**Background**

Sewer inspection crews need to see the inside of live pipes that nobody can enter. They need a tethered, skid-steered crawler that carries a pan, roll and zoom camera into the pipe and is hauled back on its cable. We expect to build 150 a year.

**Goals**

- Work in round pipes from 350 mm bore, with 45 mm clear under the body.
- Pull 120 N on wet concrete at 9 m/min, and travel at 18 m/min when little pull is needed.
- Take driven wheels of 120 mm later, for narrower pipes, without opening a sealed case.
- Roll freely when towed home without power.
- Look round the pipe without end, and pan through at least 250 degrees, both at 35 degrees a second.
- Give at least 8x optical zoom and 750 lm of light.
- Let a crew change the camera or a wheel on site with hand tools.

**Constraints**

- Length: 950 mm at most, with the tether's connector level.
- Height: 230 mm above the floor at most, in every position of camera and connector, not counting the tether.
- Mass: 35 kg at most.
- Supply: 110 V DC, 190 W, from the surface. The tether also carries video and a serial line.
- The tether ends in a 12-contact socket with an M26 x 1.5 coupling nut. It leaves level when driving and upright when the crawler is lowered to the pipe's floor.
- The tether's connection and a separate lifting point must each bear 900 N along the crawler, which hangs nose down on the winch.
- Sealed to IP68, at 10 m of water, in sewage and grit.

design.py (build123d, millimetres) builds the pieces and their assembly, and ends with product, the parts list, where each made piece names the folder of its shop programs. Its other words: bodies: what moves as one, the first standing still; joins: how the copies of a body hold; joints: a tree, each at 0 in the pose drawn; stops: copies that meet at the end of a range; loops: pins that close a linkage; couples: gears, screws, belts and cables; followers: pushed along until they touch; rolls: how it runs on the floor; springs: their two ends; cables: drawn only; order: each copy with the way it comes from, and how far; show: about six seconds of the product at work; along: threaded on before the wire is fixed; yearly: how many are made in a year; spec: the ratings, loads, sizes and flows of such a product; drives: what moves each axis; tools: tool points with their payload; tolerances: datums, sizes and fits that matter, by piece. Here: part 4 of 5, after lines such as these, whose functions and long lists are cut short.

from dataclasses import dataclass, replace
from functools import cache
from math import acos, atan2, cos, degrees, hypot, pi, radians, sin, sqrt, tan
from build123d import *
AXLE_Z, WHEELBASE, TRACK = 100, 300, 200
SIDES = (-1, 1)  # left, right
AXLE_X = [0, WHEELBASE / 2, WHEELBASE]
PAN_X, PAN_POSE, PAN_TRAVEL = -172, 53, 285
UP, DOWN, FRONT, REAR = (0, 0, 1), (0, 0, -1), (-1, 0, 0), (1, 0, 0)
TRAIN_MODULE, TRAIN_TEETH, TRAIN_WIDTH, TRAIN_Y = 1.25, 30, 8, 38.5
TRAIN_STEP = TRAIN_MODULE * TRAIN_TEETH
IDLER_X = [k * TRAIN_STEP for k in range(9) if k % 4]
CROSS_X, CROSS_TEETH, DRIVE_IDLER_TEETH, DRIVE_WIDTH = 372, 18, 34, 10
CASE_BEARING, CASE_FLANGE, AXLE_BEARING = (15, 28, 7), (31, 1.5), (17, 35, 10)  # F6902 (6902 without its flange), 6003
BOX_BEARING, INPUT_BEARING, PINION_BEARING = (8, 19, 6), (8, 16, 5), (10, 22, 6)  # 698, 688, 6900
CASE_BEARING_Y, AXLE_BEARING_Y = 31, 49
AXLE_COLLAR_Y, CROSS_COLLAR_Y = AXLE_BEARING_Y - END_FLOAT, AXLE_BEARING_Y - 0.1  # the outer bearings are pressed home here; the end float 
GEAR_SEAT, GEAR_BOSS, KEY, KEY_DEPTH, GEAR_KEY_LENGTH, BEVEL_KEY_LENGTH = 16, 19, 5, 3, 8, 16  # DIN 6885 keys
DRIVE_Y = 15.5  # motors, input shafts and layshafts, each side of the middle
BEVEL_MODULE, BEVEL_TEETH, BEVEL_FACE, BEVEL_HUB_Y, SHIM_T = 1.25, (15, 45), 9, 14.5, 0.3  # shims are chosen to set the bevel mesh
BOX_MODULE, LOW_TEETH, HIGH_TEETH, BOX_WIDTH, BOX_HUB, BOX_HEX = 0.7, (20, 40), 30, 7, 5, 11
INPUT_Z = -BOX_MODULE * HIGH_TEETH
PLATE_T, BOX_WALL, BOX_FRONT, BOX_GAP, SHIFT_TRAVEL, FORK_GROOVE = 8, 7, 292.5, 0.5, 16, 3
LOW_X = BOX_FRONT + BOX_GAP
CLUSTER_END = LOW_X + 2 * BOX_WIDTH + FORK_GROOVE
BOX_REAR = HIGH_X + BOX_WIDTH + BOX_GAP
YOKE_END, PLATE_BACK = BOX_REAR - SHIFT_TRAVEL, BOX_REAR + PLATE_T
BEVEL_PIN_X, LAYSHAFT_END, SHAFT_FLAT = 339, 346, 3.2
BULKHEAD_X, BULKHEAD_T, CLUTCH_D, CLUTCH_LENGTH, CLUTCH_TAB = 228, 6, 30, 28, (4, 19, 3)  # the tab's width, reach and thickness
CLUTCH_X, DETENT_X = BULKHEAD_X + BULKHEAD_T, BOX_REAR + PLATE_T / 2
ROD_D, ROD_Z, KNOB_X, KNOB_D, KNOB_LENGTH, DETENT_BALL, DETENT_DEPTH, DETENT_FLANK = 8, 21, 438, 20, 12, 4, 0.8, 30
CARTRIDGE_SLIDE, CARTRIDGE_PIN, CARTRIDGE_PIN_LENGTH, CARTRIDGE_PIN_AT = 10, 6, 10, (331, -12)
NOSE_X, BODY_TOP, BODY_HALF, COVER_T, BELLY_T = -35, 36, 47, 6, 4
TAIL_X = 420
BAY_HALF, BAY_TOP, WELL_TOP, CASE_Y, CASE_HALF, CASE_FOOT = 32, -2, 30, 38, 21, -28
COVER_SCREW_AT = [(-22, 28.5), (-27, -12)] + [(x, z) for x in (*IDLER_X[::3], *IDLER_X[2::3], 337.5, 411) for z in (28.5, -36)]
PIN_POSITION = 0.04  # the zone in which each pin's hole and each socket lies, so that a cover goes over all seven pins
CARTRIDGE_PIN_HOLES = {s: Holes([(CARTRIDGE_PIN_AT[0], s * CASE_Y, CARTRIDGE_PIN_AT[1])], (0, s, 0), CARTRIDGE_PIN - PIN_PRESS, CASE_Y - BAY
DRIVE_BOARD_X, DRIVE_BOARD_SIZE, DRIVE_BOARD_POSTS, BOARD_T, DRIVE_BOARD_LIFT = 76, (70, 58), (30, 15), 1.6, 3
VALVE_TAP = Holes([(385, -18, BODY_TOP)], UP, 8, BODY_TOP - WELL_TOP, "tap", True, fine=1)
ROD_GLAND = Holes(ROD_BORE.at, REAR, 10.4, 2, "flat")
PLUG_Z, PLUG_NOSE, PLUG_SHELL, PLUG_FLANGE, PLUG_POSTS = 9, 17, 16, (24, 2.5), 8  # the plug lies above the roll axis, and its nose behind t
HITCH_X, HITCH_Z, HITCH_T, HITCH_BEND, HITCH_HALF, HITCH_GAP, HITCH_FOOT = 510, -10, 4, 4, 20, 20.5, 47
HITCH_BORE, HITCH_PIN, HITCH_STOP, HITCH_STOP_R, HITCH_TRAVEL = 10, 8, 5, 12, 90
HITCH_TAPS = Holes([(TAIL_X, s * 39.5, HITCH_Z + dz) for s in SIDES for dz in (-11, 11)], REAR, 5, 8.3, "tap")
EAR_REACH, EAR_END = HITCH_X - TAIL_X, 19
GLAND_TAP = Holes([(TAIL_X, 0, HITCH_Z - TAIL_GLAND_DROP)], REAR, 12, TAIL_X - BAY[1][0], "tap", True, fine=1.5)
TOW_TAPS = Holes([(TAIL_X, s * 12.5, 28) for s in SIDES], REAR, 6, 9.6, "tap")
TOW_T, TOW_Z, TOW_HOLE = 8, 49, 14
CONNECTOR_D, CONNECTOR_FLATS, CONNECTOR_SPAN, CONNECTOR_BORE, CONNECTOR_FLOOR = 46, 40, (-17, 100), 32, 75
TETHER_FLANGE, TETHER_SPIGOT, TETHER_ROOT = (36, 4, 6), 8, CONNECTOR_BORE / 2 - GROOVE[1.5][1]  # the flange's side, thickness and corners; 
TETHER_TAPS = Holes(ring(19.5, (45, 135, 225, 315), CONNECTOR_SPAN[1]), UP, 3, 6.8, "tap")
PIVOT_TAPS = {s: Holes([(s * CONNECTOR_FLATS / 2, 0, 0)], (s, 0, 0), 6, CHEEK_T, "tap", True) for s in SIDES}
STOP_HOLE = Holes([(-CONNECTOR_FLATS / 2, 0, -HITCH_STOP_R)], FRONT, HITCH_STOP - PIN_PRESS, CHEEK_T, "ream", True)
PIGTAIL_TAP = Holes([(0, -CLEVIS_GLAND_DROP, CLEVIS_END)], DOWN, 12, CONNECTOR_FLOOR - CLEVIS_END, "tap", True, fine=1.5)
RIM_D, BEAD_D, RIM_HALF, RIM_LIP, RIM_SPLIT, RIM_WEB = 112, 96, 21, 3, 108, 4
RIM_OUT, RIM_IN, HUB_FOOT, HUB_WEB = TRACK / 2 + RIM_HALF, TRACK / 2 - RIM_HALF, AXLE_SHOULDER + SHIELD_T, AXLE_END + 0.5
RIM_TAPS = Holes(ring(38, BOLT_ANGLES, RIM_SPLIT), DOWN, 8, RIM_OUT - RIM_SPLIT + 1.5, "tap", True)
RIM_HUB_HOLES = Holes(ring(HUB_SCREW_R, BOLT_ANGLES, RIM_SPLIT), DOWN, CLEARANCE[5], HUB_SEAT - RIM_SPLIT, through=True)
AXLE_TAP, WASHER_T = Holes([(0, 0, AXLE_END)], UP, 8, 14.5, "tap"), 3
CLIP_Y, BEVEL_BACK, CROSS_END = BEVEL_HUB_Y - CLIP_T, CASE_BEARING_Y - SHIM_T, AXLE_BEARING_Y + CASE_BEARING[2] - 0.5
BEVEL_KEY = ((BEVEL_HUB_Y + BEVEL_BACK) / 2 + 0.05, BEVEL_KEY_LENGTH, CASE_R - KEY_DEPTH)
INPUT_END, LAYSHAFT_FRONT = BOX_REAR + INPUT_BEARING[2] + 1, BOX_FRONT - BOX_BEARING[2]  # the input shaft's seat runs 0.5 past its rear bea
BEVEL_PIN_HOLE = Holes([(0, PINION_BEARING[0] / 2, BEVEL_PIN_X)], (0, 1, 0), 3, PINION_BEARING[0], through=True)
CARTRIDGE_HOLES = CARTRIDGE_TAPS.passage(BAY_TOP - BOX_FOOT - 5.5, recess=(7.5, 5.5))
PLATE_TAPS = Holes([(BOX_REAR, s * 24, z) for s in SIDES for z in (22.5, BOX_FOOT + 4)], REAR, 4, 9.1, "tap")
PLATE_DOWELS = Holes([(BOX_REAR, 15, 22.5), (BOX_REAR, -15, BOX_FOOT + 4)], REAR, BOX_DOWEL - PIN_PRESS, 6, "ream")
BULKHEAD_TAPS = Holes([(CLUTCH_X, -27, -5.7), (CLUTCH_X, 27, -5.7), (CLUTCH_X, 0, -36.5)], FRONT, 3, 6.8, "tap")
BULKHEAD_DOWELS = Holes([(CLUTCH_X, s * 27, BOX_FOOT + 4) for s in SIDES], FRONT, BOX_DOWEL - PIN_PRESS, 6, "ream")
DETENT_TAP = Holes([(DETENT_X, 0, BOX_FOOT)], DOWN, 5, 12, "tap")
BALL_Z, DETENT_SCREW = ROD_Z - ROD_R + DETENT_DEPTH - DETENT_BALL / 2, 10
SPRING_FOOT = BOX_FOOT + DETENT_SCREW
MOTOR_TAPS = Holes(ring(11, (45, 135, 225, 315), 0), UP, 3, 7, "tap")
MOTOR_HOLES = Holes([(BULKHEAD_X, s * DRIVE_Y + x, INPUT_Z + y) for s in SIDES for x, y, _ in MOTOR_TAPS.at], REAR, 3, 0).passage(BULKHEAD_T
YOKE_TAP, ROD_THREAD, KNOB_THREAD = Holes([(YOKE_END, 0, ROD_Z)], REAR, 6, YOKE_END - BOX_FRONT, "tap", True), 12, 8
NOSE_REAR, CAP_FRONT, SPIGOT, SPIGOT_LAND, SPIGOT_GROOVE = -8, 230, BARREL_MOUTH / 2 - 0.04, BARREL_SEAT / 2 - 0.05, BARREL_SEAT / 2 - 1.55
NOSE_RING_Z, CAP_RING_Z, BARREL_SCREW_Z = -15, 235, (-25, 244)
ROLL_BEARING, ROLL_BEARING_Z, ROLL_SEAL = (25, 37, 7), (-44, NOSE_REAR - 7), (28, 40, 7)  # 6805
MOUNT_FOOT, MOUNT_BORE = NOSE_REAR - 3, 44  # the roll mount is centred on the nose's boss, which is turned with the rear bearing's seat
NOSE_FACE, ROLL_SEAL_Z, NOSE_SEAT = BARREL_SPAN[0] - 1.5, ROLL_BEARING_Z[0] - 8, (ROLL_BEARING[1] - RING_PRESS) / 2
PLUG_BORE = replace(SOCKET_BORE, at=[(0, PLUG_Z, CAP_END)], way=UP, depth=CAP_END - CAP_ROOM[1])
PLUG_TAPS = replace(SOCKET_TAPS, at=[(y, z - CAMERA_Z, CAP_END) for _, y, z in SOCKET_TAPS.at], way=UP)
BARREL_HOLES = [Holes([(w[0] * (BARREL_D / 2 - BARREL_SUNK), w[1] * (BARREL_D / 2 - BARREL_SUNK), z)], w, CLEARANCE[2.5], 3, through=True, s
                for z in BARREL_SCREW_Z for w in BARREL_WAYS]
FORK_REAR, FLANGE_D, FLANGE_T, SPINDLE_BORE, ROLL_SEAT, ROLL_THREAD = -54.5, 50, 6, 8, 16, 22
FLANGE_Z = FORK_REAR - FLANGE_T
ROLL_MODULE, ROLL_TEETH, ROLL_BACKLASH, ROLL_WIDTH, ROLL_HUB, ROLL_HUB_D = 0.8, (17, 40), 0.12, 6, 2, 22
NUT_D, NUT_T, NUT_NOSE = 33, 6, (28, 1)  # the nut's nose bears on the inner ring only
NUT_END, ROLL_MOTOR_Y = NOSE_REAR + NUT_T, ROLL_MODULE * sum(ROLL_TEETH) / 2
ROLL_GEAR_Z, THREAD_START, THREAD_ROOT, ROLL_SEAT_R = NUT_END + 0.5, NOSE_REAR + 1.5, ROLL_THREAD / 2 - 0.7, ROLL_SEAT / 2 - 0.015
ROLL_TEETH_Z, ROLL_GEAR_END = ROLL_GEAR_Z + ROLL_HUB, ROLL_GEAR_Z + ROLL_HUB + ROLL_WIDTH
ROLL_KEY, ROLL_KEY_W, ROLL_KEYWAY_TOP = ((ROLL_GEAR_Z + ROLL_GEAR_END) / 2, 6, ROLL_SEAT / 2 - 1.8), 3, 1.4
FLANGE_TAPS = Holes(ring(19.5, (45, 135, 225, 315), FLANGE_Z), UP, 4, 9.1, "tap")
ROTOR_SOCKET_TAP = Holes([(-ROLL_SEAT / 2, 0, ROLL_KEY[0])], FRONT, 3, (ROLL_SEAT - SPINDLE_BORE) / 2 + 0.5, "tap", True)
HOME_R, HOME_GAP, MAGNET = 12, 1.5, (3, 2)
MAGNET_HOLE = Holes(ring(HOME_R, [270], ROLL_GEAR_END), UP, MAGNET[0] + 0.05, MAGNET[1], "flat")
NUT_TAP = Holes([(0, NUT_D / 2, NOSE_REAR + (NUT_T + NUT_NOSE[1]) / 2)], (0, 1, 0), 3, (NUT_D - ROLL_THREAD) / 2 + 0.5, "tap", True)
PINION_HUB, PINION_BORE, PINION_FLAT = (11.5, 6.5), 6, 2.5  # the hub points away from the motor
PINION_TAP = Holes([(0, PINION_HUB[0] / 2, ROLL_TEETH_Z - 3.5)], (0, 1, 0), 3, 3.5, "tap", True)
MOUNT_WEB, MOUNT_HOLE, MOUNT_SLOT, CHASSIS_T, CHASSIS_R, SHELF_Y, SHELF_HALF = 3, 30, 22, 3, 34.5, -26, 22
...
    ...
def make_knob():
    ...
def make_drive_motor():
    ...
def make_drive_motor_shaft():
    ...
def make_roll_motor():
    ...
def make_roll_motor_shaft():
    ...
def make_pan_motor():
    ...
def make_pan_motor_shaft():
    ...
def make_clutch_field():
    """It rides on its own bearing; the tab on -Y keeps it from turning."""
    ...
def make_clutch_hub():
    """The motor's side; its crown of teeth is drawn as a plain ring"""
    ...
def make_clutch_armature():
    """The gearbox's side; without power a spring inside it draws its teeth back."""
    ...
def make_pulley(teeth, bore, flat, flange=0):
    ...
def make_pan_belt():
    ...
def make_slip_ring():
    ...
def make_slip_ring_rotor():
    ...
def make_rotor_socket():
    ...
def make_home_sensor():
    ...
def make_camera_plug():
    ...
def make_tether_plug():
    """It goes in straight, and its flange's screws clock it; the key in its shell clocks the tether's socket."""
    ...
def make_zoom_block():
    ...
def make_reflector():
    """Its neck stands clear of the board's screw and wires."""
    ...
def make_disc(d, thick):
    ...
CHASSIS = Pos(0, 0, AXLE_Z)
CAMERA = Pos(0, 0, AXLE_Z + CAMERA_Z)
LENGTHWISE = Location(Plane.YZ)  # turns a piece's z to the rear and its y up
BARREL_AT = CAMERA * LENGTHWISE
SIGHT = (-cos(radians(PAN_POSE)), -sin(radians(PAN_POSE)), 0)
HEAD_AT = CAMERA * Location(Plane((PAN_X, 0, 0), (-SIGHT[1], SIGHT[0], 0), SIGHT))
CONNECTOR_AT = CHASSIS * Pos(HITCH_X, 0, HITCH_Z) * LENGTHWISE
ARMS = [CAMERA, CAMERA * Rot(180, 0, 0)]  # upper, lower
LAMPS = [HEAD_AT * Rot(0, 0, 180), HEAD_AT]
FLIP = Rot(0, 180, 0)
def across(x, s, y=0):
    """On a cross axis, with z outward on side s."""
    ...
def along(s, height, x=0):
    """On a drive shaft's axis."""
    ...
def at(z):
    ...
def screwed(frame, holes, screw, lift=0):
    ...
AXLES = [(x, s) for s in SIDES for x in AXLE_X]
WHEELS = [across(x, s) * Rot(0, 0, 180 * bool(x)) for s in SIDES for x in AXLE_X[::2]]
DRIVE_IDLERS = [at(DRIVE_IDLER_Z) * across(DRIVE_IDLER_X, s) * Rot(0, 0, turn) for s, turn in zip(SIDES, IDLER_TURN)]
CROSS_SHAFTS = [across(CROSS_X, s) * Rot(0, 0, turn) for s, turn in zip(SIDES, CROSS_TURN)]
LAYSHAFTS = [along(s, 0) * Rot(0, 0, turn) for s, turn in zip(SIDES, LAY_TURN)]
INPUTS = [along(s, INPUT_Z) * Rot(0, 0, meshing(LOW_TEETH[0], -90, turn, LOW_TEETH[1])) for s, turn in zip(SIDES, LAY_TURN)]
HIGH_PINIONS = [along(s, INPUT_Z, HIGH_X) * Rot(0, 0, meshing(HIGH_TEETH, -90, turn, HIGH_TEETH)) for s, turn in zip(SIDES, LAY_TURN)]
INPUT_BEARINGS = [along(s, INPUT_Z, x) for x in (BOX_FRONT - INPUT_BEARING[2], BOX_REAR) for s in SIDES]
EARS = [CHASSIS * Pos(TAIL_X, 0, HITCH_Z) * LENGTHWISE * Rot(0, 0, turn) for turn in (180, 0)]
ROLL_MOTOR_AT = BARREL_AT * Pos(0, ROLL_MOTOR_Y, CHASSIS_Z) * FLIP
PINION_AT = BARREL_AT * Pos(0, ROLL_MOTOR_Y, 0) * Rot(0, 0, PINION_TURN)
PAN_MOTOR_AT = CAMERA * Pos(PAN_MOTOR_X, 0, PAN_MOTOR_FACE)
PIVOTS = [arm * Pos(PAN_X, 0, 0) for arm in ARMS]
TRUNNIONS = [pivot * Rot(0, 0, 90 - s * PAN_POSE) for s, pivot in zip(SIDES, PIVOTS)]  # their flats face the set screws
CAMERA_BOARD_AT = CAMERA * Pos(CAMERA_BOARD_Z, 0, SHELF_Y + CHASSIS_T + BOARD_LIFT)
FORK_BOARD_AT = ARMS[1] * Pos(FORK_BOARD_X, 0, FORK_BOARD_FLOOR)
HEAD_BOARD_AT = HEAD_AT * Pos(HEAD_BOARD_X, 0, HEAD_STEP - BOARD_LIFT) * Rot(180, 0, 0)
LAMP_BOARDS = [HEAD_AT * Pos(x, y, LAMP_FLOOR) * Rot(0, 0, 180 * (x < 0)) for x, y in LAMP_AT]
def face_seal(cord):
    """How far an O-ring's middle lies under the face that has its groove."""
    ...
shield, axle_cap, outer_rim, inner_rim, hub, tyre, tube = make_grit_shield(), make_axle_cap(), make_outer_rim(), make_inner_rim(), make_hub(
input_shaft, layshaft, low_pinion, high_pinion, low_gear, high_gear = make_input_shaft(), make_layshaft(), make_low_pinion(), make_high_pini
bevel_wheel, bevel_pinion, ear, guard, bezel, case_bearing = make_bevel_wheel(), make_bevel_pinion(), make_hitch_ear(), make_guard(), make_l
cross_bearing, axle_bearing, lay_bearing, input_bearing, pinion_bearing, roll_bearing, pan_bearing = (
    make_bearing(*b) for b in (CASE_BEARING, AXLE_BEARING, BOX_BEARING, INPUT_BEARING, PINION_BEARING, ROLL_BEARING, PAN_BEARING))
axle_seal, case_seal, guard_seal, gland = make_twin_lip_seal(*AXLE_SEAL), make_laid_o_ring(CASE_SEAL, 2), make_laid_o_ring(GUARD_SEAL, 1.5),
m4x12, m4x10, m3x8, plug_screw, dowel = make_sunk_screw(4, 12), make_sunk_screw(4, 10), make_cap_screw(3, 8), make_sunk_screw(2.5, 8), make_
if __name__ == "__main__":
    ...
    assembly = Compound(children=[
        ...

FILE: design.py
        *[across(CROSS_X, s, CROSS_COLLAR_Y) * cross_bearing[0] for s in SIDES],  # Cross bearing inner ring
        *[across(CROSS_X, s, CROSS_COLLAR_Y) * cross_bearing[1] for s in SIDES],  # Cross bearing outer ring
        *[across(x, s) * shield for x, s in AXLES],  # Grit shield
        *[across(AXLE_X[1], s) * axle_cap for s in SIDES],  # Axle cap
        *[across(x, s, HUB_WEB) * make_ring(8.4, 21, WASHER_T) for x, s in AXLES],  # Wheel washer
        *[across(x, s, HUB_WEB + WASHER_T) * make_button_screw(8, 16) for x, s in AXLES],  # Wheel screw
        *[wheel * outer_rim for wheel in WHEELS],  # Outer rim
        *[wheel * inner_rim for wheel in WHEELS],  # Inner rim
        *[wheel * hub for wheel in WHEELS],  # Hub
        *[wheel * at(TRACK / 2) * tyre for wheel in WHEELS],  # Tyre
        *[wheel * at(TRACK / 2) * tube for wheel in WHEELS],  # Inner tube
        *[screw for wheel in WHEELS for screw in screwed(wheel, RIM_TAPS, make_cap_screw(8, 16), RIM_WEB)],  # Rim screw
        *[screw for wheel in WHEELS for screw in screwed(wheel, RIM_HUB_HOLES, make_cap_screw(5, 30), RIM_WEB)],  # Hub screw
        *[shaft * at(DRIVE_Y) * bevel_wheel for shaft in CROSS_SHAFTS],  # Bevel wheel
        *[shaft * at(BEVEL_BACK) * make_ring(CASE_BEARING[0] + 0.1, GEAR_BOSS, SHIM_T) for shaft in CROSS_SHAFTS],  # Bevel shim
        *[shaft * make_key(BEVEL_KEY) for shaft in CROSS_SHAFTS],  # Bevel key
        *[across(CROSS_X, s, CLIP_Y) * Rot(0, 0, -90 * s) * make_e_clip() for s in SIDES],  # Bevel clip
        *[shaft * at(CROSS_X) * FLIP * bevel_pinion for shaft in LAYSHAFTS],  # Bevel pinion
        *[shaft * Pos(0, 7, BEVEL_PIN_X) * Rot(90, 0, 0) * make_pin(BEVEL_PIN_HOLE.d, 14) for shaft in LAYSHAFTS],  # Bevel pin
        *[shaft * layshaft for shaft in LAYSHAFTS],  # Layshaft
        *[shaft * at(BOX_FRONT) * make_ring(BOX_BEARING[0] + 0.1, BOX_HEX, SHIM_T) for shaft in LAYSHAFTS],  # Layshaft shim
        *[shaft * at(LOW_X) * low_gear for shaft in LAYSHAFTS],  # Low gear
        *[shaft * at(CLUSTER_END) * FLIP * high_gear for shaft in LAYSHAFTS],  # High gear
        *[shaft * input_shaft for shaft in INPUTS],  # Input shaft
        *[shaft * at(LOW_X + BOX_WIDTH) * FLIP * low_pinion for shaft in INPUTS],  # Low pinion
        *[place * high_pinion for place in HIGH_PINIONS],  # High pinion
        CHASSIS * make_gearbox_housing(),  # Gearbox housing-1
        CHASSIS * make_gearbox_plate(),  # Gearbox plate-1
        *screwed(CHASSIS, PLATE_DOWELS, dowel, -PLATE_DOWELS.depth),  # Gearbox dowel
        *screwed(CHASSIS, BULKHEAD_DOWELS, dowel, -BULKHEAD_DOWELS.depth),  # Gearbox dowel
        *screwed(CHASSIS, PLATE_TAPS, make_cap_screw(4, 16), PLATE_T),  # Gearbox plate screw
        *screwed(CHASSIS, BULKHEAD_TAPS, make_cap_screw(3, 12), BULKHEAD_T),  # Bulkhead screw
        *[along(s, 0, LAYSHAFT_FRONT) * lay_bearing[0] for s in SIDES],  # Layshaft bearing inner ring
        *[along(s, 0, LAYSHAFT_FRONT) * lay_bearing[1] for s in SIDES],  # Layshaft bearing outer ring
        *[along(s, 0, BOX_REAR) * pinion_bearing[0] for s in SIDES],  # Pinion bearing inner ring
        *[along(s, 0, BOX_REAR) * pinion_bearing[1] for s in SIDES],  # Pinion bearing outer ring
        *[place * input_bearing[0] for place in INPUT_BEARINGS],  # Input bearing inner ring
        *[place * input_bearing[1] for place in INPUT_BEARINGS],  # Input bearing outer ring
        *[pin for s in SIDES for pin in screwed(CHASSIS, CARTRIDGE_PIN_HOLES[s], make_pin(CARTRIDGE_PIN, CARTRIDGE_PIN_LENGTH), -CARTRIDGE_PIN_LENGTH)],  # Cartridge pin
        *screwed(CHASSIS, CARTRIDGE_HOLES, make_cap_screw(4, 40)),  # Cartridge screw
        CHASSIS * make_shift_yoke(),  # Shift yoke-1
        CHASSIS * at(ROD_Z) * LENGTHWISE * make_shift_rod(),  # Shift rod-1
        CHASSIS * Pos(KNOB_X, 0, ROD_Z) * LENGTHWISE * make_knob(),  # Shift knob-1
        CHASSIS * Pos(TAIL_X - ROD_GLAND.depth / 2, 0, ROD_Z) * LENGTHWISE * make_o_ring(ROD_D - 0.4, 1.5),  # Rod O-ring-1
        CHASSIS * Pos(DETENT_X, 0, BALL_Z) * make_ball(),  # Detent ball-1
        CHASSIS * Pos(DETENT_X, 0, SPRING_FOOT) * make_detent_spring(),  # Detent spring-1
        *screwed(CHASSIS, DETENT_TAP, make_set_screw(DETENT_TAP.d, DETENT_SCREW)),  # Detent screw
        CHASSIS * make_bulkhead(),  # Bulkhead-1
        *[along(s, INPUT_Z, BULKHEAD_X) * make_drive_motor() for s in SIDES],  # Drive motor
        *[shaft * at(BULKHEAD_X) * make_drive_motor_shaft() for shaft in INPUTS],  # Drive motor shaft
        *screwed(CHASSIS, MOTOR_HOLES, make_sunk_screw(3, 12)),  # Motor screw
        *[along(s, INPUT_Z, CLUTCH_X) * make_clutch_field() for s in SIDES],  # Clutch field
        *[shaft * at(CLUTCH_X) * make_clutch_hub() for shaft in INPUTS],  # Clutch hub
        *[shaft * at(CLUTCH_X) * make_clutch_armature() for shaft in INPUTS],  # Clutch armature
        CHASSIS * LENGTHWISE * at(TAIL_X) * make_tow_eye(),  # Tow eye-1
        *screwed(CHASSIS, TOW_TAPS, make_sunk_screw(6, 16), TOW_T),  # Tow eye screw
        *[place * ear for place in EARS],  # Hitch ear
        *screwed(CHASSIS, HITCH_TAPS, make_cap_screw(5, 10), HITCH_T),  # Ear screw
        *[place * Pos(HITCH_GAP - 0.4, 0, EAR_REACH) * Rot(0, 90, 0) * make_ring(HITCH_PIN + 0.02, HITCH_BORE, HITCH_T + 0.8) for place in EARS],  # Hitch bush
        CONNECTOR_AT * make_connector_housing(),  # Connector housing-1
        *[screw for s in SIDES for screw in screwed(CONNECTOR_AT, PIVOT_TAPS[s], make_shoulder_screw())],  # Pivot screw
        *screwed(CONNECTOR_AT, STOP_HOLE, make_pin(HITCH_STOP, 12), -STOP_HOLE.depth),  # Hitch stop pin
        CONNECTOR_AT * at(CONNECTOR_SPAN[1]) * make_tether_plug(),  # Tether plug-1
        CONNECTOR_AT * at(CONNECTOR_SPAN[1] - TETHER_SPIGOT / 2) * make_o_ring(2 * TETHER_ROOT - 0.2, 1.5),  # Tether plug O-ring-1
        *screwed(CONNECTOR_AT, TETHER_TAPS, make_cap_screw(3, 10), TETHER_FLANGE[1]),  # Tether plug screw
        BARREL_AT * make_barrel(),  # Barrel-1
        BARREL_AT * make_barrel_nose(),  # Barrel nose-1
        BARREL_AT * make_end_cap(),  # End cap-1
        *[BARREL_AT * at(z) * make_o_ring(2 * SPIGOT_GROOVE - 0.4, 2) for z in (NOSE_RING_Z, CAP_RING_Z)],  # Barrel O-ring
        *[screw for hole in BARREL_HOLES for screw in screwed(BARREL_AT, hole, make_sunk_screw(2.5, 6))],  # Barrel screw
        *screwed(BARREL_AT, PLUG_BORE, make_camera_plug()),  # Camera plug
        *screwed(BARREL_AT, PLUG_TAPS, plug_screw, PLUG_FLANGE[1]),  # Plug screw
        *[BARREL_AT * at(z) * roll_bearing[0] for z in ROLL_BEARING_Z],  # Roll bearing inner ring
        *[BARREL_AT * at(z) * roll_bearing[1] for z in ROLL_BEARING_Z],  # Roll bearing outer ring
        BARREL_AT * at(ROLL_SEAL_Z) * make_twin_lip_seal(*ROLL_SEAL),  # Roll seal-1
        BARREL_AT * make_spindle(),  # Spindle-1
        BARREL_AT * at(FLANGE_Z - face_seal(2)) * make_o_ring(FLANGE_SEAL_D - 2, 2),  # Spindle O-ring-1
        *screwed(BARREL_AT, FLANGE_TAPS, make_sunk_screw(4, 14), FLANGE_T),  # Spindle screw
        BARREL_AT * make_roll_gear(),  # Roll gear-1
        BARREL_AT * make_key(ROLL_KEY, ROLL_KEY_W),  # Roll key-1
        BARREL_AT * at(ROLL_GEAR_END) * make_circlip(),  # Roll circlip-1

        BARREL_AT * make_spindle_nut(),  # Spindle nut-1
        *screwed(BARREL_AT, NUT_TAP, make_set_screw(3, 5), 5 - (NUT_D - ROLL_THREAD) / 2),  # Nut screw
        *screwed(BARREL_AT, MAGNET_HOLE, make_disc(*MAGNET), -MAGNET[1]),  # Home magnet
        BARREL_AT * make_camera_chassis(),  # Camera chassis-1
        BARREL_AT * make_roll_mount(),  # Roll mount-1
        *screwed(BARREL_AT, CHASSIS_TAPS, make_cap_screw(3, 30), CHASSIS_Z + CHASSIS_T - MOUNT_FOOT),  # Chassis screw
        ROLL_MOTOR_AT * make_roll_motor(),  # Roll motor-1
        PINION_AT * at(CHASSIS_Z) * FLIP * make_roll_motor_shaft(),  # Roll motor shaft-1
        *screwed(ROLL_MOTOR_AT, ROLL_MOTOR_TAPS, make_sunk_screw(2, 6), MOUNT_WEB),  # Roll motor screw
        PINION_AT * make_roll_pinion(),  # Roll pinion-1
        *screwed(PINION_AT, PINION_TAP, make_set_screw(3, 3), PINION_FLAT + 3 - PINION_HUB[0] / 2),  # Pinion screw
        BARREL_AT * at(CHASSIS_Z + CHASSIS_T) * make_slip_ring(),  # Slip ring-1
        BARREL_AT * at(CHASSIS_Z + CHASSIS_T) * make_slip_ring_rotor(),  # Slip ring rotor-1
        BARREL_AT * make_rotor_socket(),  # Rotor socket-1
        *screwed(BARREL_AT, ROTOR_SOCKET_TAP, make_set_screw(3, 3), 3 - (ROLL_SEAT - SPINDLE_BORE) / 2 - 0.02),  # Rotor socket screw
        *screwed(BARREL_AT, SLIP_RING_TAPS, make_cap_screw(2, 4), 1.5),  # Slip ring screw
        *screwed(BARREL_AT, SENSOR_TAP, make_home_sensor()),  # Home sensor
        CAMERA_BOARD_AT * make_camera_board(),  # Camera board-1
        *screwed(BARREL_AT, SHELF_HOLES, FLIP * make_clinch_nut(), -CHASSIS_T),  # Clinch nut
        *screwed(BARREL_AT, SHELF_HOLES, make_ring(3.2, 6, BOARD_LIFT)),  # Board spacer
        *screwed(BARREL_AT, SHELF_HOLES, make_cap_screw(3, 12), BOARD_LIFT + BOARD_T),  # Camera board screw
        CAMERA * make_fork(),  # Fork-1
        *[arm * guard for arm in ARMS],  # Guard
        *[arm * at(FORK_TOP - face_seal(1.5)) * guard_seal for arm in ARMS],  # Guard O-ring
        *[screw for arm in ARMS for screw in screwed(arm, GUARD_HOLES, m4x10)],  # Guard screw
        *[place * at(PAN_BEARING_Z) * pan_bearing[0] for place in PIVOTS],  # Pan bearing inner ring
        *[place * at(PAN_BEARING_Z) * pan_bearing[1] for place in PIVOTS],  # Pan bearing outer ring
        *[place * at(X_RING_GROOVE[2] + X_RING_GROOVE[1] / 2) * make_o_ring(PAN_BEARING[0] - 0.2, X_RING) for place in PIVOTS],  # Pan seal
        TRUNNIONS[0] * make_drive_trunnion(),  # Drive trunnion-1
        TRUNNIONS[1] * make_wire_trunnion(),  # Wire trunnion-1
        *[place * at(TRUNNION_RING_Y) * make_o_ring(9.5, 1) for place in TRUNNIONS],  # Trunnion O-ring
        TRUNNIONS[1] * at(BELT_FLOOR) * make_ring(PAN_BEARING[0] + 0.2, COLLAR_D + 0.2, WAVE_T),  # Wave washer-1
        TRUNNIONS[1] * at(TRUNNION_TIP + 2.5) * make_ring(*SLEEVE),  # Cable sleeve-1
        FORK_BOARD_AT * make_fork_board(),  # Fork board-1
        *screwed(CAMERA, FORK_BOARD_TAPS, make_cap_screw(2, 5), BOARD_T),  # Fork board screw
        *screwed(CAMERA, PAN_STOP_HOLE, make_pin(PAN_STOP, PAN_STOP_LENGTH), -PAN_STOP_LENGTH - 0.5),  # Pan stop pin
        PAN_MOTOR_AT * make_pan_motor(),  # Pan motor-1
        PAN_MOTOR_AT * make_pan_motor_shaft(),  # Pan motor shaft-1
        PAN_MOTOR_AT * make_pan_motor_plate(),  # Pan motor plate-1
        *screwed(PAN_MOTOR_AT, PAN_MOTOR_TAPS, make_sunk_screw(2, 6), PAN_PLATE_T),  # Pan motor screw
        *screwed(CAMERA, PAN_PLATE_TAPS, make_ring(*PAN_WASHER), PAN_PLATE_T),  # Pan plate washer
        *screwed(CAMERA, PAN_PLATE_TAPS, make_button_screw(3, 10), PAN_PLATE_T + PAN_WASHER[2]),  # Pan plate screw
        CAMERA * Pos(PAN_MOTOR_X, 0, PULLEY_Z) * make_pulley(PULLEY_TEETH[0], *PAN_SHAFT, 0.5),  # Motor pulley-1
        TRUNNIONS[0] * at(PULLEY_Z) * make_pulley(PULLEY_TEETH[1], PULLEY_SEAT + 0.04, PULLEY_FLAT + 0.02),  # Pan pulley-1
        PIVOTS[0] * at(PULLEY_Z + (PULLEY_T - BELT_WIDTH) / 2) * make_pan_belt(),  # Pan belt-1
        HEAD_AT * make_head(),  # Head-1
        HEAD_AT * make_head_back(),  # Head back-1
        HEAD_AT * at(HEAD_JOINT + face_seal(1.5)) * make_laid_o_ring(HEAD_SEAL, 1.5),  # Head O-ring-1
        *screwed(HEAD_AT, BACK_HOLES, make_cap_screw(3, 12)),  # Head screw
        *screwed(HEAD_AT, LOCK_TAPS, make_set_screw(4, 6), LOCK_FLAT[1] + 6 - LOCK_SEAT),  # Trunnion screw
        *screwed(HEAD_AT, LOCK_GLANDS, make_o_ring(LOCK_TAPS.recess[0], 1.5), -face_seal(1.5)),  # Set screw O-ring
        *screwed(HEAD_AT, PAN_MAGNET_HOLE, make_disc(*PAN_MAGNET), -PAN_MAGNET_HOLE.depth),  # Pan magnet
        HEAD_BOARD_AT * make_head_board(),  # Head board-1
        *screwed(HEAD_AT, HEAD_BOARD_TAPS, make_ring(2.2, 4, BOARD_LIFT)),  # Head board spacer
        *screwed(HEAD_AT, HEAD_BOARD_TAPS, make_cap_screw(2, 12), BOARD_LIFT + BOARD_T),  # Head board screw
        HEAD_AT * make_zoom_block(),  # Zoom block-1
        *screwed(HEAD_AT, ZOOM_TAPS, m3x8, ZOOM_FLANGE),  # Zoom block screw
        HEAD_AT * make_lens_plate(),  # Lens plate-1
        HEAD_AT * at(HEAD_FRONT) * make_disc(*GLASS),  # Window-1
        HEAD_AT * at(HEAD_FRONT - face_seal(1.5)) * make_o_ring(WINDOW_SEAL_D - 1.5, 1.5),  # Window O-ring-1
        *screwed(HEAD_AT, LENS_TAPS, make_sunk_screw(2.5, 14), LENS_PLATE_T),  # Lens plate screw
        *[place * make_lamp_board() for place in LAMP_BOARDS],  # Lamp board
        *screwed(HEAD_AT, LAMP_TAPS, make_cap_screw(2, 5), BOARD_T),  # Lamp board screw
        *[place * at(BOARD_T) * make_reflector() for place in LAMP_BOARDS],  # Reflector
        *[HEAD_AT * Pos(x, y, LAMP_SEAL_Z - face_seal(1.5)) * make_o_ring(20, 1.5) for x, y in LAMP_AT],  # Lamp O-ring
        *[HEAD_AT * Pos(x, y, LAMP_SEAL_Z) * make_disc(*LAMP_COVER) for x, y in LAMP_AT],  # Lamp cover
        *[lamp * bezel for lamp in LAMPS],  # Lamp bezel
        *screwed(HEAD_AT, BEZEL_TAPS, make_cap_screw(2.5, 6), BEZEL_SEAT),  # Bezel screw
    ])


# ------------------------------------------------------------------ The product
def copies(name, first, last=None):
    """Copies first to last; with one number, so many from the first on."""
    return [f"{name}-{k}" for k in (range(first, last + 1) if last else range(1, first + 1))]


def made(name, material, finish, **more):
    return {name: {"folder": name.lower().replace(" ", "_"), "material": material, "finish": finish, **more}}


def bought(kind, *names, **more):
    return {name: {"bought": kind, **more} for name in names}


def threads(*patterns):
    return [{"male": False, "d": h.d, "pitch": h.pitch, "from": a, "to": b} for h in patterns for a, b in zip(h.at, h.lifted(-h.depth))]


def thread(d, pitch, start, end, male=True):
    return [{"male": male, "d": d, "pitch": pitch, "from": [0, 0, start], "to": [0, 0, end]}]


def close_positions(*patterns):
    return [{"at": p, "d": h.d, "size": "H7", "position": PIN_POSITION} for h in patterns for p in h.lifted(-h.depth / 2)]


def case_datums(s, seat_y):
    """A side case's joint face, and the bearing seats of its front axle and its cross shaft."""
    return [(WHEELBASE / 2, s * BODY_HALF, BODY_TOP - 5), *[(x, s * seat_y, 0) for x in (AXLE_X[0], CROSS_X)]]


def spot(frame, *point):
    return [round(v, 3) for v in (frame * Pos(*point)).position]


def way(frame, *direction):
    return [round(b - a, 3) for a, b in zip(spot(frame, 0, 0, 0), spot(frame, *direction))]


BRASS, CAST_BRASS, STAINLESS, ALUMINIUM, GEAR_STEEL = "brass C360", "brass CC754S", "stainless steel 316", "aluminium 6061-T6", "case-hardening steel 16MnCr5"
BLACK, BRIGHT = "#161618 anodised aluminium", "stainless steel"
RUBBER = {"material": "rubber NBR", "finish": "black rubber"}
STEEL = {"material": "stainless steel 304", "finish": BRIGHT}
HARD_STAINLESS = {"material": "stainless steel 420", "finish": BRIGHT}
SHAFT_STAINLESS, GROUND_PIN = "stainless steel 420", {"material": "bearing steel 100Cr6", "finish": "steel"}
DRIVE_MOTOR = "DC motor 30 mm 24 V 60 W with 48:1 gearhead"
ROLL_GEARMOTOR = "DC motor 22 mm 12 V 3 W with 370:1 ball-bearing gearhead (6 mm shaft, 120 N radial at 10 mm), encoder and slip clutch"
PAN_GEARMOTOR = "DC motor 22 mm 12 V 2 W with 560:1 ball-bearing gearhead, encoder and slip clutch"
CLUTCH, TYRE, SLIP_RING = "electromagnetic tooth clutch 30 x 28 24 V 4 W 3.4 Nm", "pneumatic tyre 200 x 50 with tube", "capsule slip ring 15 ways 2 A with plug-in rotor"
FLANGED_BEARING = "flanged ball bearing F6902 15 x 28 x 7"

pieces = {
    **made("Body", CAST_BRASS, "brass", threads=threads(VALVE_TAP, GLAND_TAP)), **made("Left cover", BRASS, "brass"), **made("Right cover", BRASS, "brass"),
    **made("Belly plate", BRASS, "brass"), **made("Camera clamp", CAST_BRASS, "brass"), **made("Rear housing", BRASS, "brass"),
    **made("Axle", SHAFT_STAINLESS, BRIGHT), **made("Axle gear", GEAR_STEEL, "steel"), **made("Idler", GEAR_STEEL, "steel"), **made("Drive idler", GEAR_STEEL, "steel"),
    **made("Cross shaft", GEAR_STEEL, "steel"), **made("Grit shield", SHAFT_STAINLESS, BRIGHT), **made("Axle cap", ALUMINIUM, BLACK),
    **made("Outer rim", ALUMINIUM, "aluminium"), **made("Inner rim", ALUMINIUM, "aluminium"), **made("Hub", ALUMINIUM, BLACK),
    **made("Gearbox housing", ALUMINIUM, "aluminium"), **made("Bulkhead", ALUMINIUM, "aluminium"), **made("Gearbox plate", ALUMINIUM, "aluminium"),
    **made("Input shaft", "alloy steel 42CrMo4", "steel"), **made("Layshaft", "alloy steel 42CrMo4", "steel"),
    **made("Low pinion", GEAR_STEEL, "steel"), **made("High pinion", GEAR_STEEL, "steel"), **made("Low gear", GEAR_STEEL, "steel"), **made("High gear", GEAR_STEEL, "steel"),
    **made("Shift yoke", "phosphor bronze", "bronze", threads=threads(YOKE_TAP)), **made("Detent spring", "spring steel", "steel"),
    **made("Shift rod", STAINLESS, BRIGHT, threads=thread(6, 1, YOKE_END - ROD_THREAD, YOKE_END - 2) + thread(6, 1, KNOB_X + 2, KNOB_X + KNOB_THREAD)),
    **made("Tow eye", STAINLESS, BRIGHT), **made("Hitch ear", STAINLESS, BRIGHT), **made("Connector housing", STAINLESS, BRIGHT, threads=threads(PIGTAIL_TAP)),
    **made("Barrel", STAINLESS, BRIGHT), **made("Barrel nose", ALUMINIUM, "aluminium"), **made("End cap", ALUMINIUM, BLACK),
    **made("Spindle", SHAFT_STAINLESS, BRIGHT, threads=thread(ROLL_THREAD, 1, THREAD_START, ROLL_GEAR_Z)),
    **made("Spindle nut", BRASS, "brass", threads=thread(ROLL_THREAD, 1, NOSE_REAR, NUT_END, False)), **made("Roll mount", ALUMINIUM, "aluminium"),
    **made("Roll gear", BRASS, "brass"), **made("Roll pinion", "stainless steel 303", BRIGHT), **made("Camera chassis", "aluminium 5052-H32", "aluminium"),
    **made("Fork", ALUMINIUM, BLACK), **made("Guard", STAINLESS, BRIGHT), **made("Drive trunnion", SHAFT_STAINLESS, BRIGHT), **made("Wire trunnion", SHAFT_STAINLESS, BRIGHT),
    **made("Pan motor plate", STAINLESS, BRIGHT),
    **made("Head", ALUMINIUM, BLACK), **made("Head back", ALUMINIUM, BLACK), **made("Lens plate", ALUMINIUM, BLACK), **made("Lamp bezel", ALUMINIUM, "aluminium"),
    **made("Drive board", "FR4", "green"), **made("Camera board", "FR4", "green"), **made("Fork board", "FR4", "green"), **made("Head board", "FR4", "green"), **made("Lamp board", "FR4", "white"),
    **bought("ISO10642 M4x12", "Cover screw", finish=BRIGHT), **bought("ISO10642 M4x10", "Belly screw", "Housing screw", "Guard screw", finish=BRIGHT),
    **bought("ISO10642 M4x14", "Spindle screw", finish=BRIGHT), **bought("ISO10642 M3x12", "Motor screw"), **bought("ISO10642 M2.5x5", "Loom socket screw"),
    **bought("ISO10642 M2.5x6", "Barrel screw", finish=BRIGHT), **bought("ISO10642 M2.5x8", "Plug screw", "Socket screw", finish=BRIGHT),
    **bought("ISO10642 M2.5x14", "Lens plate screw", finish=BRIGHT), **bought("ISO10642 M6x16", "Tow eye screw", finish=BRIGHT),
    **bought("ISO4762 M2x4", "Slip ring screw"), **bought("ISO4762 M2x5", "Lamp board screw", "Fork board screw"), **bought("ISO10642 M2x6", "Roll motor screw", "Pan motor screw"),
    **bought("ISO4762 M2x12", "Head board screw"), **bought("ISO4762 M2.5x6", "Bezel screw", finish=BRIGHT), **bought("ISO4762 M3x4", "Cable clip screw"),
    **bought("ISO4762 M3x6", "Fuse holder screw"), **bought("ISO4762 M3x8", "Drive board screw", "Zoom block screw"), **bought("ISO4762 M3x16", "Converter screw"),
    **bought("ISO4762 M4x6", "Earth screw"), **bought("ISO4762 M4x16", "Gearbox plate screw"), **bought("ISO4762 M4x40", "Cartridge screw"), **bought("CLINCH M3", "Clinch nut"),
    **bought("ISO4762 M3x12", "Bulkhead screw", "Camera board screw", "Head screw", finish=BRIGHT), **bought("ISO4762 M3x30", "Chassis screw"),
    **bought("ISO4762 M3x10", "Tether plug screw", finish=BRIGHT), **bought("ISO7380 M3x10", "Pan plate screw"), **bought("ISO7089 M3", "Pan plate washer"),
    **bought("ISO4762 M4x20", "Clamp screw", finish=BRIGHT), **bought("ISO4762 M4x25", "Tail screw", finish=BRIGHT),
    **bought("ISO4762 M5x10", "Ear screw", finish=BRIGHT), **bought("ISO4762 M5x30", "Hub screw", finish=BRIGHT),
    **bought("ISO4762 M8x16", "Rim screw", finish=BRIGHT), **bought("ISO7380 M8x16", "Wheel screw", finish=BRIGHT),
    **bought("ISO4026 M3x3", "Pinion screw", "Rotor socket screw"), **bought("ISO4026 M3x5", "Nut screw"),
    **bought("ISO4026 M4x6", "Trunnion screw", finish=BRIGHT), **bought(f"ISO4026 M5x{DETENT_SCREW}", "Detent screw"),
    **bought("stainless shoulder screw 8 x 5 M6", "Pivot screw", threads=thread(6, 1, 0, -9), **STEEL),
    **bought("stainless knob 20 x 12 M6", "Shift knob", threads=thread(6, 1, 0, KNOB_THREAD + 1.5, False), **STEEL),
    **bought("hardened dowel pin 8 h6 x 20", "Idler pin", **GROUND_PIN), **bought("hardened dowel pin 8 h6 x 24", "Drive idler pin", **GROUND_PIN),
    **bought("ISO 8734 hardened dowel pin 6 x 10", "Cartridge pin", **GROUND_PIN), **bought("ISO2338 3x10", "Gearbox dowel"), **bought("hardened bullet-nose dowel pin 6 h6 x 36", "Guide pin", **HARD_STAINLESS),
    **bought("ISO 8734 hardened dowel pin 3 x 14", "Pan stop pin", **HARD_STAINLESS), **bought("ISO 8734 hardened dowel pin 5 x 12", "Hitch stop pin", **HARD_STAINLESS),
    **bought("ISO 8748 coiled spring pin 3 x 14", "Bevel pin", material="spring steel", finish="steel"),  # drawn solid, as fitted
    **bought("DIN 6885 key 5 x 5 x 8", "Gear key", material="steel C45"), **bought("DIN 6885 key 5 x 5 x 16", "Bevel key", material="steel C45"),
    **bought("DIN 6885 key 3 x 3 x 6", "Roll key", material="steel C45"), **bought("DIN6799 12", "Bevel clip"), **bought("BALL 4", "Detent ball"),
    **bought("MAGNET 3x2", "Home magnet"), **bought("MAGNET 6x3", "Pan magnet"),
    **bought("stainless washer 8.4 x 21 x 3", "Wheel washer", **STEEL), **bought("stainless shim washer 4.3 x 8 x 1.5", "Clamp shim", **STEEL),
    **bought("shim washer 15 x 19 x 0.3", "Bevel shim", material="spring steel", finish="steel"), **bought("shim washer 8 x 11 x 0.3", "Layshaft shim", material="spring steel", finish="steel"),
    **bought("wave washer 12.2 x 14.8", "Wave washer", material="spring steel", finish="steel"),  # 1.3 high when free; drawn flat, at its fitted height
    **bought("spacer 3.2 x 6 x 3", "Drive board spacer", material=BRASS, finish="brass"), **bought("spacer 3.2 x 6 x 6", "Board spacer", material=BRASS, finish="brass"),
    **bought("spacer 2.2 x 4 x 6", "Head board spacer", material=BRASS, finish="brass"), **bought("DIN 471 circlip 16 x 1", "Roll circlip", material="spring steel", finish="blackened steel"),
    **bought("bronze bush 8 x 10 x 4.8", "Hitch bush", material="phosphor bronze", finish="bronze"),  # a stock bush, faced to length
    # Cup and needles are drawn as one ring
    **bought("needle bearing HK0808 8 x 12 x 8", "Idler needle bearing", **GROUND_PIN), **bought("needle bearing HK0810 8 x 12 x 10", "Drive needle bearing", **GROUND_PIN),
    **bought(FLANGED_BEARING, "Case bearing inner ring", "Case bearing outer ring", **GROUND_PIN),
    **{f"{name} bearing {side} ring": {"bought": f"BEARING {size}"} for side in ("inner", "outer")
       for name, size in (("Axle", 6003), ("Cross", 6902), ("Layshaft", 698), ("Pinion", 6900), ("Input", 688), ("Roll", 6805), ("Pan", 6801))},
    # Seals are drawn unsqueezed, and X-rings round. Glands, valves, plugs and sockets each have a sealing ring of their own under hexagon or flange
    **bought("PTFE twin-lip seal 17 x 28 x 7, stainless case, 10 bar each way", "Axle seal", material="PTFE", finish="black plastic", flexible=True),
    **bought("X-ring 11.8 x 1.78 NBR", "Pan seal", **RUBBER),
    **bought("PTFE twin-lip seal 28 x 40 x 7, stainless case, 10 bar each way", "Roll seal", material="PTFE", finish="black plastic", flexible=True),
    **bought("O-ring 295 x 2 NBR", "Cover O-ring", **RUBBER), **bought("O-ring 272 x 2 NBR", "Belly O-ring", **RUBBER), **bought("O-ring 76 x 2 NBR", "Housing O-ring", **RUBBER),
    **bought("O-ring 71 x 1.5 NBR", "Head O-ring", **RUBBER), **bought("O-ring 86 x 1.5 NBR", "Guard O-ring", **RUBBER), **bought("ORING 67x2", "Barrel O-ring", **RUBBER),
    **bought("ORING 22x2", "Spindle O-ring", **RUBBER), **bought("ORING 7.6x1.5", "Rod O-ring", **RUBBER), **bought("ORING 26.5x1.5", "Window O-ring", **RUBBER),
    **bought("ORING 20x1.5", "Lamp O-ring", **RUBBER), **bought("ORING 4.5x1.5", "Set screw O-ring", **RUBBER), **bought("ORING 9.5x1", "Trunnion O-ring", **RUBBER),
    **bought("ORING 29.5x1.5", "Tether plug O-ring", **RUBBER),
    **bought("thermal gap pad 36 x 20 x 3.5, 6 W/mK", "Gap pad", material="silicone", finish="grey rubber"),
    **bought("silicone cable sleeve 6 x 7 x 18", "Cable sleeve", material="silicone", finish="black rubber"), **bought("P-clip for 6 mm cable", "Cable clip", material="PA6", finish="black plastic"),
    **bought(TYRE, "Tyre", material="rubber NR", finish="#202022 rubber", grams=370), **bought(TYRE, "Inner tube", material="rubber NR", finish="black rubber", grams=95),
    **bought("hardened bevel wheel m1.25 45 teeth", "Bevel wheel", material=GEAR_STEEL, finish="steel"), **bought("hardened bevel pinion m1.25 15 teeth", "Bevel pinion", material=GEAR_STEEL, finish="steel"),
    **bought(DRIVE_MOTOR, "Drive motor", grams=450, finish="dark grey paint", threads=threads(MOTOR_TAPS)), **bought(DRIVE_MOTOR, "Drive motor shaft", grams=15, finish="steel"),
    **bought(CLUTCH, "Clutch field", grams=55, finish="zinc steel"), **bought(CLUTCH, "Clutch hub", grams=30, finish="steel"), **bought(CLUTCH, "Clutch armature", grams=25, finish="steel"),
    **bought(ROLL_GEARMOTOR, "Roll motor", grams=115, finish="dark grey paint", threads=threads(ROLL_MOTOR_TAPS)), **bought(ROLL_GEARMOTOR, "Roll motor shaft", grams=5, finish="steel"),
    **bought(PAN_GEARMOTOR, "Pan motor", grams=115, finish="dark grey paint", threads=threads(PAN_MOTOR_TAPS)), **bought(PAN_GEARMOTOR, "Pan motor shaft", grams=5, finish="steel"),
    **bought("3MGT pulley 16 teeth", "Motor pulley", material=ALUMINIUM, finish="aluminium"), **bought("3MGT pulley 24 teeth", "Pan pulley", material=ALUMINIUM, finish="aluminium"),
    **bought("3MGT toothed belt 228 x 6", "Pan belt", material="rubber CR", finish="black rubber"),
    **bought(SLIP_RING, "Slip ring", grams=8, finish="black plastic"), **bought(SLIP_RING, "Slip ring rotor", grams=3, finish="black plastic"),
    **bought("miniature round socket 15 ways 8 x 14", "Rotor socket", grams=2, finish="black plastic"), **bought("latching panel socket 8 ways 250 V 9 A", "Loom socket", grams=4, finish="white plastic"),
    **bought("round keyed latching socket 7 pins 250 V 5 A with foot", "Inlet socket", grams=4, finish="#d9731a plastic"),
    **bought("Hall switch M5 5 V", "Home sensor", grams=4, finish=BRIGHT, threads=thread(5, 0.5, 0, -SENSOR_REACH)),
    **bought("GLAND M12", "Gland", finish=BRIGHT), **bought("purge valve M8 x 1 with cap", "Purge valve", threads=thread(8, 1, 0, -6), **STEEL),
    **bought("sealed keyed 8-pin flange plug", "Camera plug", grams=30, finish=BRIGHT), **bought("sealed keyed 8-pin floating flange socket", "Camera socket", grams=24, finish=BRIGHT),
    **bought("sealed keyed 12-pin flange plug 250 V 5 A with M26 x 1.5 screw coupling", "Tether plug", grams=85, finish=BRIGHT),
    **bought("isolated quarter-brick DC converter 60-160 V to 24 V 200 W", "Converter", grams=80, finish="black plastic"),
    **bought("fuse holder 5 x 20 250 V 6.3 A", "Fuse holder", grams=3, finish="black plastic"), **bought("ceramic fuse 5 x 20 T 3.15 A 300 V DC", "Fuse", grams=1, finish="white plastic"),
    **bought("earth ring terminal M4", "Earth lug", material="copper", finish="tin"),
    **bought("DIN 6798 serrated washer 4.3 x 8 x 0.5", "Earth washer", **STEEL),  # drawn flat
    **bought("10x zoom camera block 12 V 2 W", "Zoom block", grams=110, finish="#23202c plastic"),
    **bought("sapphire window 32 x 3", "Window", material="glass", finish="clear", grams=9),
    **bought("LED reflector 18 mm", "Reflector", material="PC", finish="chrome"), **bought("toughened glass disc 23.5 x 2", "Lamp cover", material="glass", finish="clear"),
}

SIDE_NAME = {-1: "left", 1: "right"}
AXLE_NAME = dict(zip(AXLE_X, ("front wheel", "middle axle", "rear wheel")))
bodies, joints, couples, joins, drives = {"frame": ["Body-1"]}, [], [], [], []
chassis_steps, cover_steps, wheel_steps = [], [], []


def hinge(name, on, frame, axis, point=(0, 0, 0), **more):
    joints.append({"name": name, "type": "hinge", "on": on, "moves": name, "at": spot(frame, *point), "axis": axis, **more})


def put(names, direction=None, travel=30, **more):
    names = [names] if isinstance(names, str) else names
    return {"put": names, **({"from": list(direction), "travel": travel} if direction else {}), **more}


def group(name, *steps):
    return {"group": name, "steps": list(steps)}


def both_rings(name, numbers):
    return [f"{name} bearing {side} ring-{k}" for k in numbers for side in ("inner", "outer")]


def back(direction):
    return [-v for v in direction]


def wheel_parts(k):
    return [f"{name}-{k}" for name in ("Outer rim", "Inner rim", "Hub", "Tyre", "Inner tube")] + [c for name in ("Rim screw", "Hub screw") for c in copies(name, 3 * k - 2, 3 * k)]

for n, s in enumerate(SIDES, 1):
    side, out, inward = SIDE_NAME[s], (0, s, 0), (0, -s, 0)
    numbers, cover, train = range(3 * n - 2, 3 * n + 1), f"{side.title()} cover-1", {}
    chassis_steps += [put(both_rings("Case", [6 + n]), out), put([*copies("Idler pin", 6 * n - 5, 6 * n), f"Drive idler pin-{n}", f"Cartridge pin-{n}"], out)]
    for k, x in zip(numbers, AXLE_X):
        name, shaft = f"{side} {AXLE_NAME[x]}", f"Axle-{k}"
        train[x] = name, f"Axle gear-{k}"
        bodies[name] = [shaft] + [f"{piece}-{k}" for piece in ("Axle gear", "Gear key", "Case bearing inner ring", "Axle bearing inner ring", "Grit shield", "Wheel washer", "Wheel screw")]
        hinge(name, "frame", across(x, s), [0, 1, 0], (0, 0, AXLE_BEARING_Y))
        # Gear and both bearings are pressed onto the axle on the bench, the bearings by their inner rings. The outer rings slide into body and cover, greased
        joins += [[f"{piece}-{k}", shaft, "press"] for piece in ("Axle gear", "Case bearing inner ring", "Axle bearing inner ring")]
        joins.append([f"Axle seal-{k}", cover, "press"])
        cover_steps += [group(name + " shaft", put(shaft), put(f"Gear key-{k}", REAR, 10), put(f"Axle gear-{k}", inward, 40), put(both_rings("Case", [k]), inward), put(both_rings("Axle", [k]), out, 40)),
                        put(f"@{name} shaft", out, 40)]
        wheel_steps.append(put(f"Grit shield-{k}", out))
        if x == AXLE_X[1]:
            bodies[name].append(f"Axle cap-{n}")
            wheel_steps.append(put(f"Axle cap-{n}", out))
        else:
            w = 2 * n - (x == 0)
            bodies[name] += wheel_parts(w)
            wheel_steps += [group(name, put([f"Tyre-{w}", f"Inner tube-{w}"]), put(f"Inner rim-{w}", inward, 70), put(f"Outer rim-{w}", out, 40),
                                  put(copies("Rim screw", 3 * w - 2, 3 * w), inward, 50), put(f"Hub-{w}", out, 80), put(copies("Hub screw", 3 * w - 2, 3 * w), inward, 70)),
                            put(f"@{name}", out, 40)]
        wheel_steps += [put(f"Wheel washer-{k}", out, 70), put(f"Wheel screw-{k}", out, 80)]
    for k, x in enumerate(IDLER_X, 6 * n - 5):
        name = f"{side} idler {k - 6 * n + 6}"
        train[x] = name, f"Idler-{k}"
        bodies[name] = [f"Idler-{k}", f"Idler needle bearing-{k}"]
        hinge(name, "frame", across(x, s), [0, 1, 0], (0, 0, TRAIN_Y + TRAIN_WIDTH / 2))
        joins += [[f"Idler needle bearing-{k}", f"Idler-{k}", "press"], [f"Idler pin-{k}", "Body-1", "press"]]
        cover_steps += [group(name, put(f"Idler-{k}"), put(f"Idler needle bearing-{k}", out, 15)), put(f"@{name}", out)]
    for x in sorted(train)[:-1]:
        couples.append({"follows": train[x][0], "drive": train[x + TRAIN_STEP][0], "ratio": -1, "between": [train[x][1], train[x + TRAIN_STEP][1]]})
    rear, third, cross, lay, gears, motor = (f"{side} {name}" for name in ("rear wheel", "drive idler", "cross shaft", "layshaft", "sliding gears", "input shaft"))
    bodies[third] = [f"Drive idler-{n}", f"Drive needle bearing-{n}"]
    bodies[cross] = [f"{piece}-{n}" for piece in ("Cross shaft", "Bevel wheel", "Bevel shim", "Bevel key", "Bevel clip", "Cross bearing inner ring")] + [f"Case bearing inner ring-{6 + n}"]
    bodies[lay] = [f"{piece}-{n}" for piece in ("Layshaft", "Bevel pinion", "Bevel pin", "Layshaft shim", "Layshaft bearing inner ring", "Pinion bearing inner ring")]
    bodies[gears] = [f"Low gear-{n}", f"High gear-{n}"]
    # The clutch is shown engaged: without power it parts the input shaft from the motor's, and the wheels run free
    bodies[motor] = [f"{piece}-{n}" for piece in ("Input shaft", "Low pinion", "High pinion", "Clutch armature", "Clutch hub", "Drive motor shaft", "Input bearing inner ring")]
    bodies[motor].append(f"Input bearing inner ring-{n + 2}")
    hinge(third, "frame", DRIVE_IDLERS[n - 1], [0, 1, 0], (0, 0, TRAIN_Y + DRIVE_WIDTH / 2))
    hinge(cross, "frame", across(CROSS_X, s), [0, 1, 0], (0, 0, CASE_Y))
    hinge(lay, "frame", along(s, 0, BOX_FRONT), REAR)
    hinge(motor, "frame", along(s, INPUT_Z, BOX_FRONT), REAR)
    joints.append({"name": gears, "type": "slide", "on": lay, "moves": gears, "at": spot(along(s, 0, LOW_X), 0, 0, 0), "axis": REAR, "range": [0, SHIFT_TRAVEL]})
    # These are the couples of low gear. Half way along the selector nothing meshes, and at its end the high gears do, at 1:1
    couples += [{"follows": third, "drive": rear, "ratio": -TRAIN_TEETH / DRIVE_IDLER_TEETH, "between": [f"Drive idler-{n}", train[WHEELBASE][1]]},
                {"follows": cross, "drive": third, "ratio": -DRIVE_IDLER_TEETH / CROSS_TEETH, "between": [f"Cross shaft-{n}", f"Drive idler-{n}"]},
                {"follows": lay, "drive": cross, "ratio": s * BEVEL_TEETH[1] / BEVEL_TEETH[0], "between": [f"Bevel pinion-{n}", f"Bevel wheel-{n}"]},
                {"follows": motor, "drive": lay, "ratio": -LOW_TEETH[1] / LOW_TEETH[0], "between": [f"Low pinion-{n}", f"Low gear-{n}"]}]
    joins += [[f"{first}-{n}", second, "press"] for first, second in (
        ("Drive needle bearing", f"Drive idler-{n}"), ("Drive idler pin", "Body-1"), ("Cartridge pin", "Body-1"), ("Bevel pin", f"Layshaft-{n}"),
        ("High gear", f"Low gear-{n}"), ("Low pinion", f"Input shaft-{n}"), ("High pinion", f"Input shaft-{n}"), ("Layshaft bearing outer ring", "Gearbox housing-1"),
        ("Input bearing outer ring", "Gearbox housing-1"), ("Pinion bearing outer ring", "Gearbox plate-1"))]
    joins += [[f"Input bearing outer ring-{n + 2}", "Gearbox plate-1", "press"], [f"Case bearing outer ring-{6 + n}", "Body-1", "press"], [f"Bevel clip-{n}", f"Cross shaft-{n}", "snap"]]
    joins += [[copy, bodies[shaft][0], "press"] for shaft in (cross, lay, motor) for copy in bodies[shaft] if "bearing" in copy]
    off_the_shaft = [[0, -20.5 * s, 0], [0, 0, -80]]
    chassis_steps += [put(f"Cross shaft-{n}", out, 50), put(f"Bevel shim-{n}", path=off_the_shaft), put(f"Bevel key-{n}", path=[way(CROSS_SHAFTS[n - 1], 4, 0, 0), *off_the_shaft]),
                      put(f"Bevel wheel-{n}", path=off_the_shaft), put(f"Bevel clip-{n}", DOWN, 70)]
    # Each idler passes its axle's 6003 with a tooth gap turned toward it.
    # The cross shaft is backed by an anvil in the well, both as it goes in and as its outer bearing is pressed on. The cover then slides over all four bearings by hand
    cover_steps += [group(third, put(f"Drive idler-{n}"), put(f"Drive needle bearing-{n}", out, 15)), put(f"@{third}", out), put(both_rings("Cross", [n]), out),
                    put(f"Cover O-ring-{n}", out, 50), group(f"{side} cover", put(cover), put([f"Axle seal-{k}" for k in numbers], out)),
                    put(f"@{side} cover", out, 50), put(copies("Cover screw", len(COVER_SCREW_AT) * (n - 1) + 1, len(COVER_SCREW_AT) * n), out)]
    # 60 W at 8000 rpm through 48:1 gives 2.6 N m at the clutch, and 3 at the current limit. Then 2:1 in low gear, 3:1 and 30:18: 20 N m and 17 rpm at the wheels.
    # High gear halves the one and doubles the other.
    drives.append({"joint": rear, "by": [f"Drive motor-{n}", f"Drive motor shaft-{n}"], "rated": 20, "peak": 23, "speed": 100})

bodies["selector"] = ["Shift yoke-1", "Shift rod-1", "Shift knob-1"]
bodies["detent"] = ["Detent ball-1"]
bodies["connector"] = ["Connector housing-1", "Tether plug-1", "Tether plug O-ring-1", "Gland-2", "Hitch stop pin-1", *copies("Pivot screw", 2), *copies("Tether plug screw", 4)]
bodies["camera roll"] = ["Fork-1", "Purge valve-2", "Spindle-1", "Spindle O-ring-1", "Roll gear-1", "Roll key-1", "Spindle nut-1", "Nut screw-1", "Home magnet-1", "Slip ring rotor-1", "Rotor socket-1",
                         "Rotor socket screw-1", "Roll circlip-1", "Pan stop pin-1", "Pan motor-1", "Pan motor plate-1", "Pan belt-1", "Fork board-1",
                         *copies("Pan motor screw", 3), *copies("Pan plate screw", 2), *copies("Pan plate washer", 2), *copies("Spindle screw", 4), *copies("Guard screw", 12),
                         *[c for name in ("Roll bearing inner ring", "Guard", "Guard O-ring", "Pan bearing outer ring", "Pan seal", "Fork board screw") for c in copies(name, 2)]]
bodies["roll pinion"] = ["Roll pinion-1", "Pinion screw-1", "Roll motor shaft-1"]
bodies["pan pinion"] = ["Motor pulley-1", "Pan motor shaft-1"]
bodies["pan"] = ["Head-1", "Head back-1", "Head O-ring-1", "Head board-1", "Pan magnet-1", "Zoom block-1", "Lens plate-1", "Window-1", "Window O-ring-1", "Drive trunnion-1", "Wire trunnion-1",
                 "Wave washer-1", "Pan pulley-1", "Cable sleeve-1", *copies("Bezel screw", 6),
                 *[c for name in ("Head screw", "Lens plate screw", "Lamp board", "Lamp board screw", "Reflector", "Lamp O-ring", "Lamp cover") for c in copies(name, 4)],
                 *[c for name in ("Pan bearing inner ring", "Trunnion O-ring", "Trunnion screw", "Set screw O-ring", "Zoom block screw", "Head board spacer", "Head board screw", "Lamp bezel")
                   for c in copies(name, 2)]]
joints += [{"name": "selector", "type": "slide", "on": "frame", "moves": "selector", "at": spot(CHASSIS, DETENT_X, 0, ROD_Z), "axis": REAR, "range": [0, SHIFT_TRAVEL],
            "holds_by": ["Detent ball-1", "Shift rod-1"]},
           {"name": "detent", "type": "slide", "on": "frame", "moves": "detent", "at": spot(CHASSIS, DETENT_X, 0, BALL_Z), "axis": UP, "range": [-DETENT_DEPTH - 0.2, 0]}]
hinge("connector", "frame", CONNECTOR_AT, [0, -1, 0], range=[0, HITCH_TRAVEL], holds_by="load")  # the tether's pull turns it
hinge("camera roll", "frame", CAMERA, REAR, (ROLL_BEARING_Z[0], 0, 0))
hinge("roll pinion", "frame", PINION_AT, REAR, (0, 0, CHASSIS_Z))
hinge("pan", "camera roll", CAMERA, UP, (PAN_X, 0, 0), range=[-PAN_TRAVEL / 2 - PAN_POSE, PAN_TRAVEL / 2 - PAN_POSE])
hinge("pan pinion", "camera roll", PAN_MOTOR_AT, UP)
couples += [{"follows": "roll pinion", "drive": "camera roll", "ratio": -ROLL_TEETH[1] / ROLL_TEETH[0], "between": ["Roll pinion-1", "Roll gear-1"]},
            {"follows": "pan pinion", "drive": "pan", "between": ["Motor pulley-1", "Pan pulley-1"], "belt": "Pan belt-1"}]
# 6000 rpm through 370:1 and 40:17, or 560:1 and 24:16, gives about 42 degrees a second. The slip clutches set the peaks; the pan belt then pulls 105 N of the 120 that it bears,
# and the roll pinion's teeth press with 146 N, 6.5 from their motor's face.
drives += [{"joint": "camera roll", "by": ["Roll motor-1", "Roll motor shaft-1"], "rated": 1.5, "peak": 2.2, "speed": 40},
           {"joint": "pan", "by": ["Pan motor-1", "Pan motor shaft-1"], "rated": 0.8, "peak": 1.2, "speed": 40}]
# Inner rings are only a push fit on the spindle (j6) and the wire trunnion (j5), so that these come apart by hand
# All screws go in with threadlocker, as do the shift rod and its knob. The spindle nut's set screw has a brass tip
for k, trunnion in enumerate(("Drive trunnion-1", "Wire trunnion-1"), 1):
    joins += [[f"Roll bearing outer ring-{k}", "Barrel nose-1", "press"], [f"Roll bearing inner ring-{k}", "Spindle-1", "press"], [f"Pan bearing outer ring-{k}", "Fork-1", "press"],
              [f"Pan bearing inner ring-{k}", trunnion, "press"], [f"Hitch bush-{k}", f"Hitch ear-{k}", "press"], [f"Clamp shim-{k}", "Body-1", "glue"]]
for k in range(1, 5):
    joins += [[f"Clinch nut-{k}", "Camera chassis-1", "press"], [f"Gearbox dowel-{k}", "Gearbox housing-1", "press"], [f"Reflector-{k}", f"Lamp board-{k}", "glue"]]
joins += [["Roll seal-1", "Barrel nose-1", "press"], ["Pan stop pin-1", "Fork-1", "press"], ["Hitch stop pin-1", "Connector housing-1", "press"], ["Guide pin-1", "Rear housing-1", "press"],
          ["Motor pulley-1", "Pan motor shaft-1", "press"], ["Pan pulley-1", "Drive trunnion-1", "glue"], ["Home magnet-1", "Roll gear-1", "glue"], ["Pan magnet-1", "Head back-1", "glue"],
          ["Cable sleeve-1", "Wire trunnion-1", "press"], ["Camera clamp-1", "Barrel-1", "clamp"], ["Fuse-1", "Fuse holder-1", "snap"], ["Roll circlip-1", "Spindle-1", "snap"],
          ["Gap pad-1", "Body-1", "glue"]]  # the pad clings by its own tack

LEFT, RIGHT, BEHIND = (0, -1, 0), (0, 1, 0), back(SIGHT)
motors = group(
    "motors", put("Bulkhead-1"), *[put([f"Drive motor-{k}", f"Drive motor shaft-{k}"], FRONT) for k in (1, 2)], put(copies("Motor screw", 8), REAR),
    *[put([f"Clutch field-{k}", f"Clutch hub-{k}", f"Clutch armature-{k}"], REAR) for k in (1, 2)])
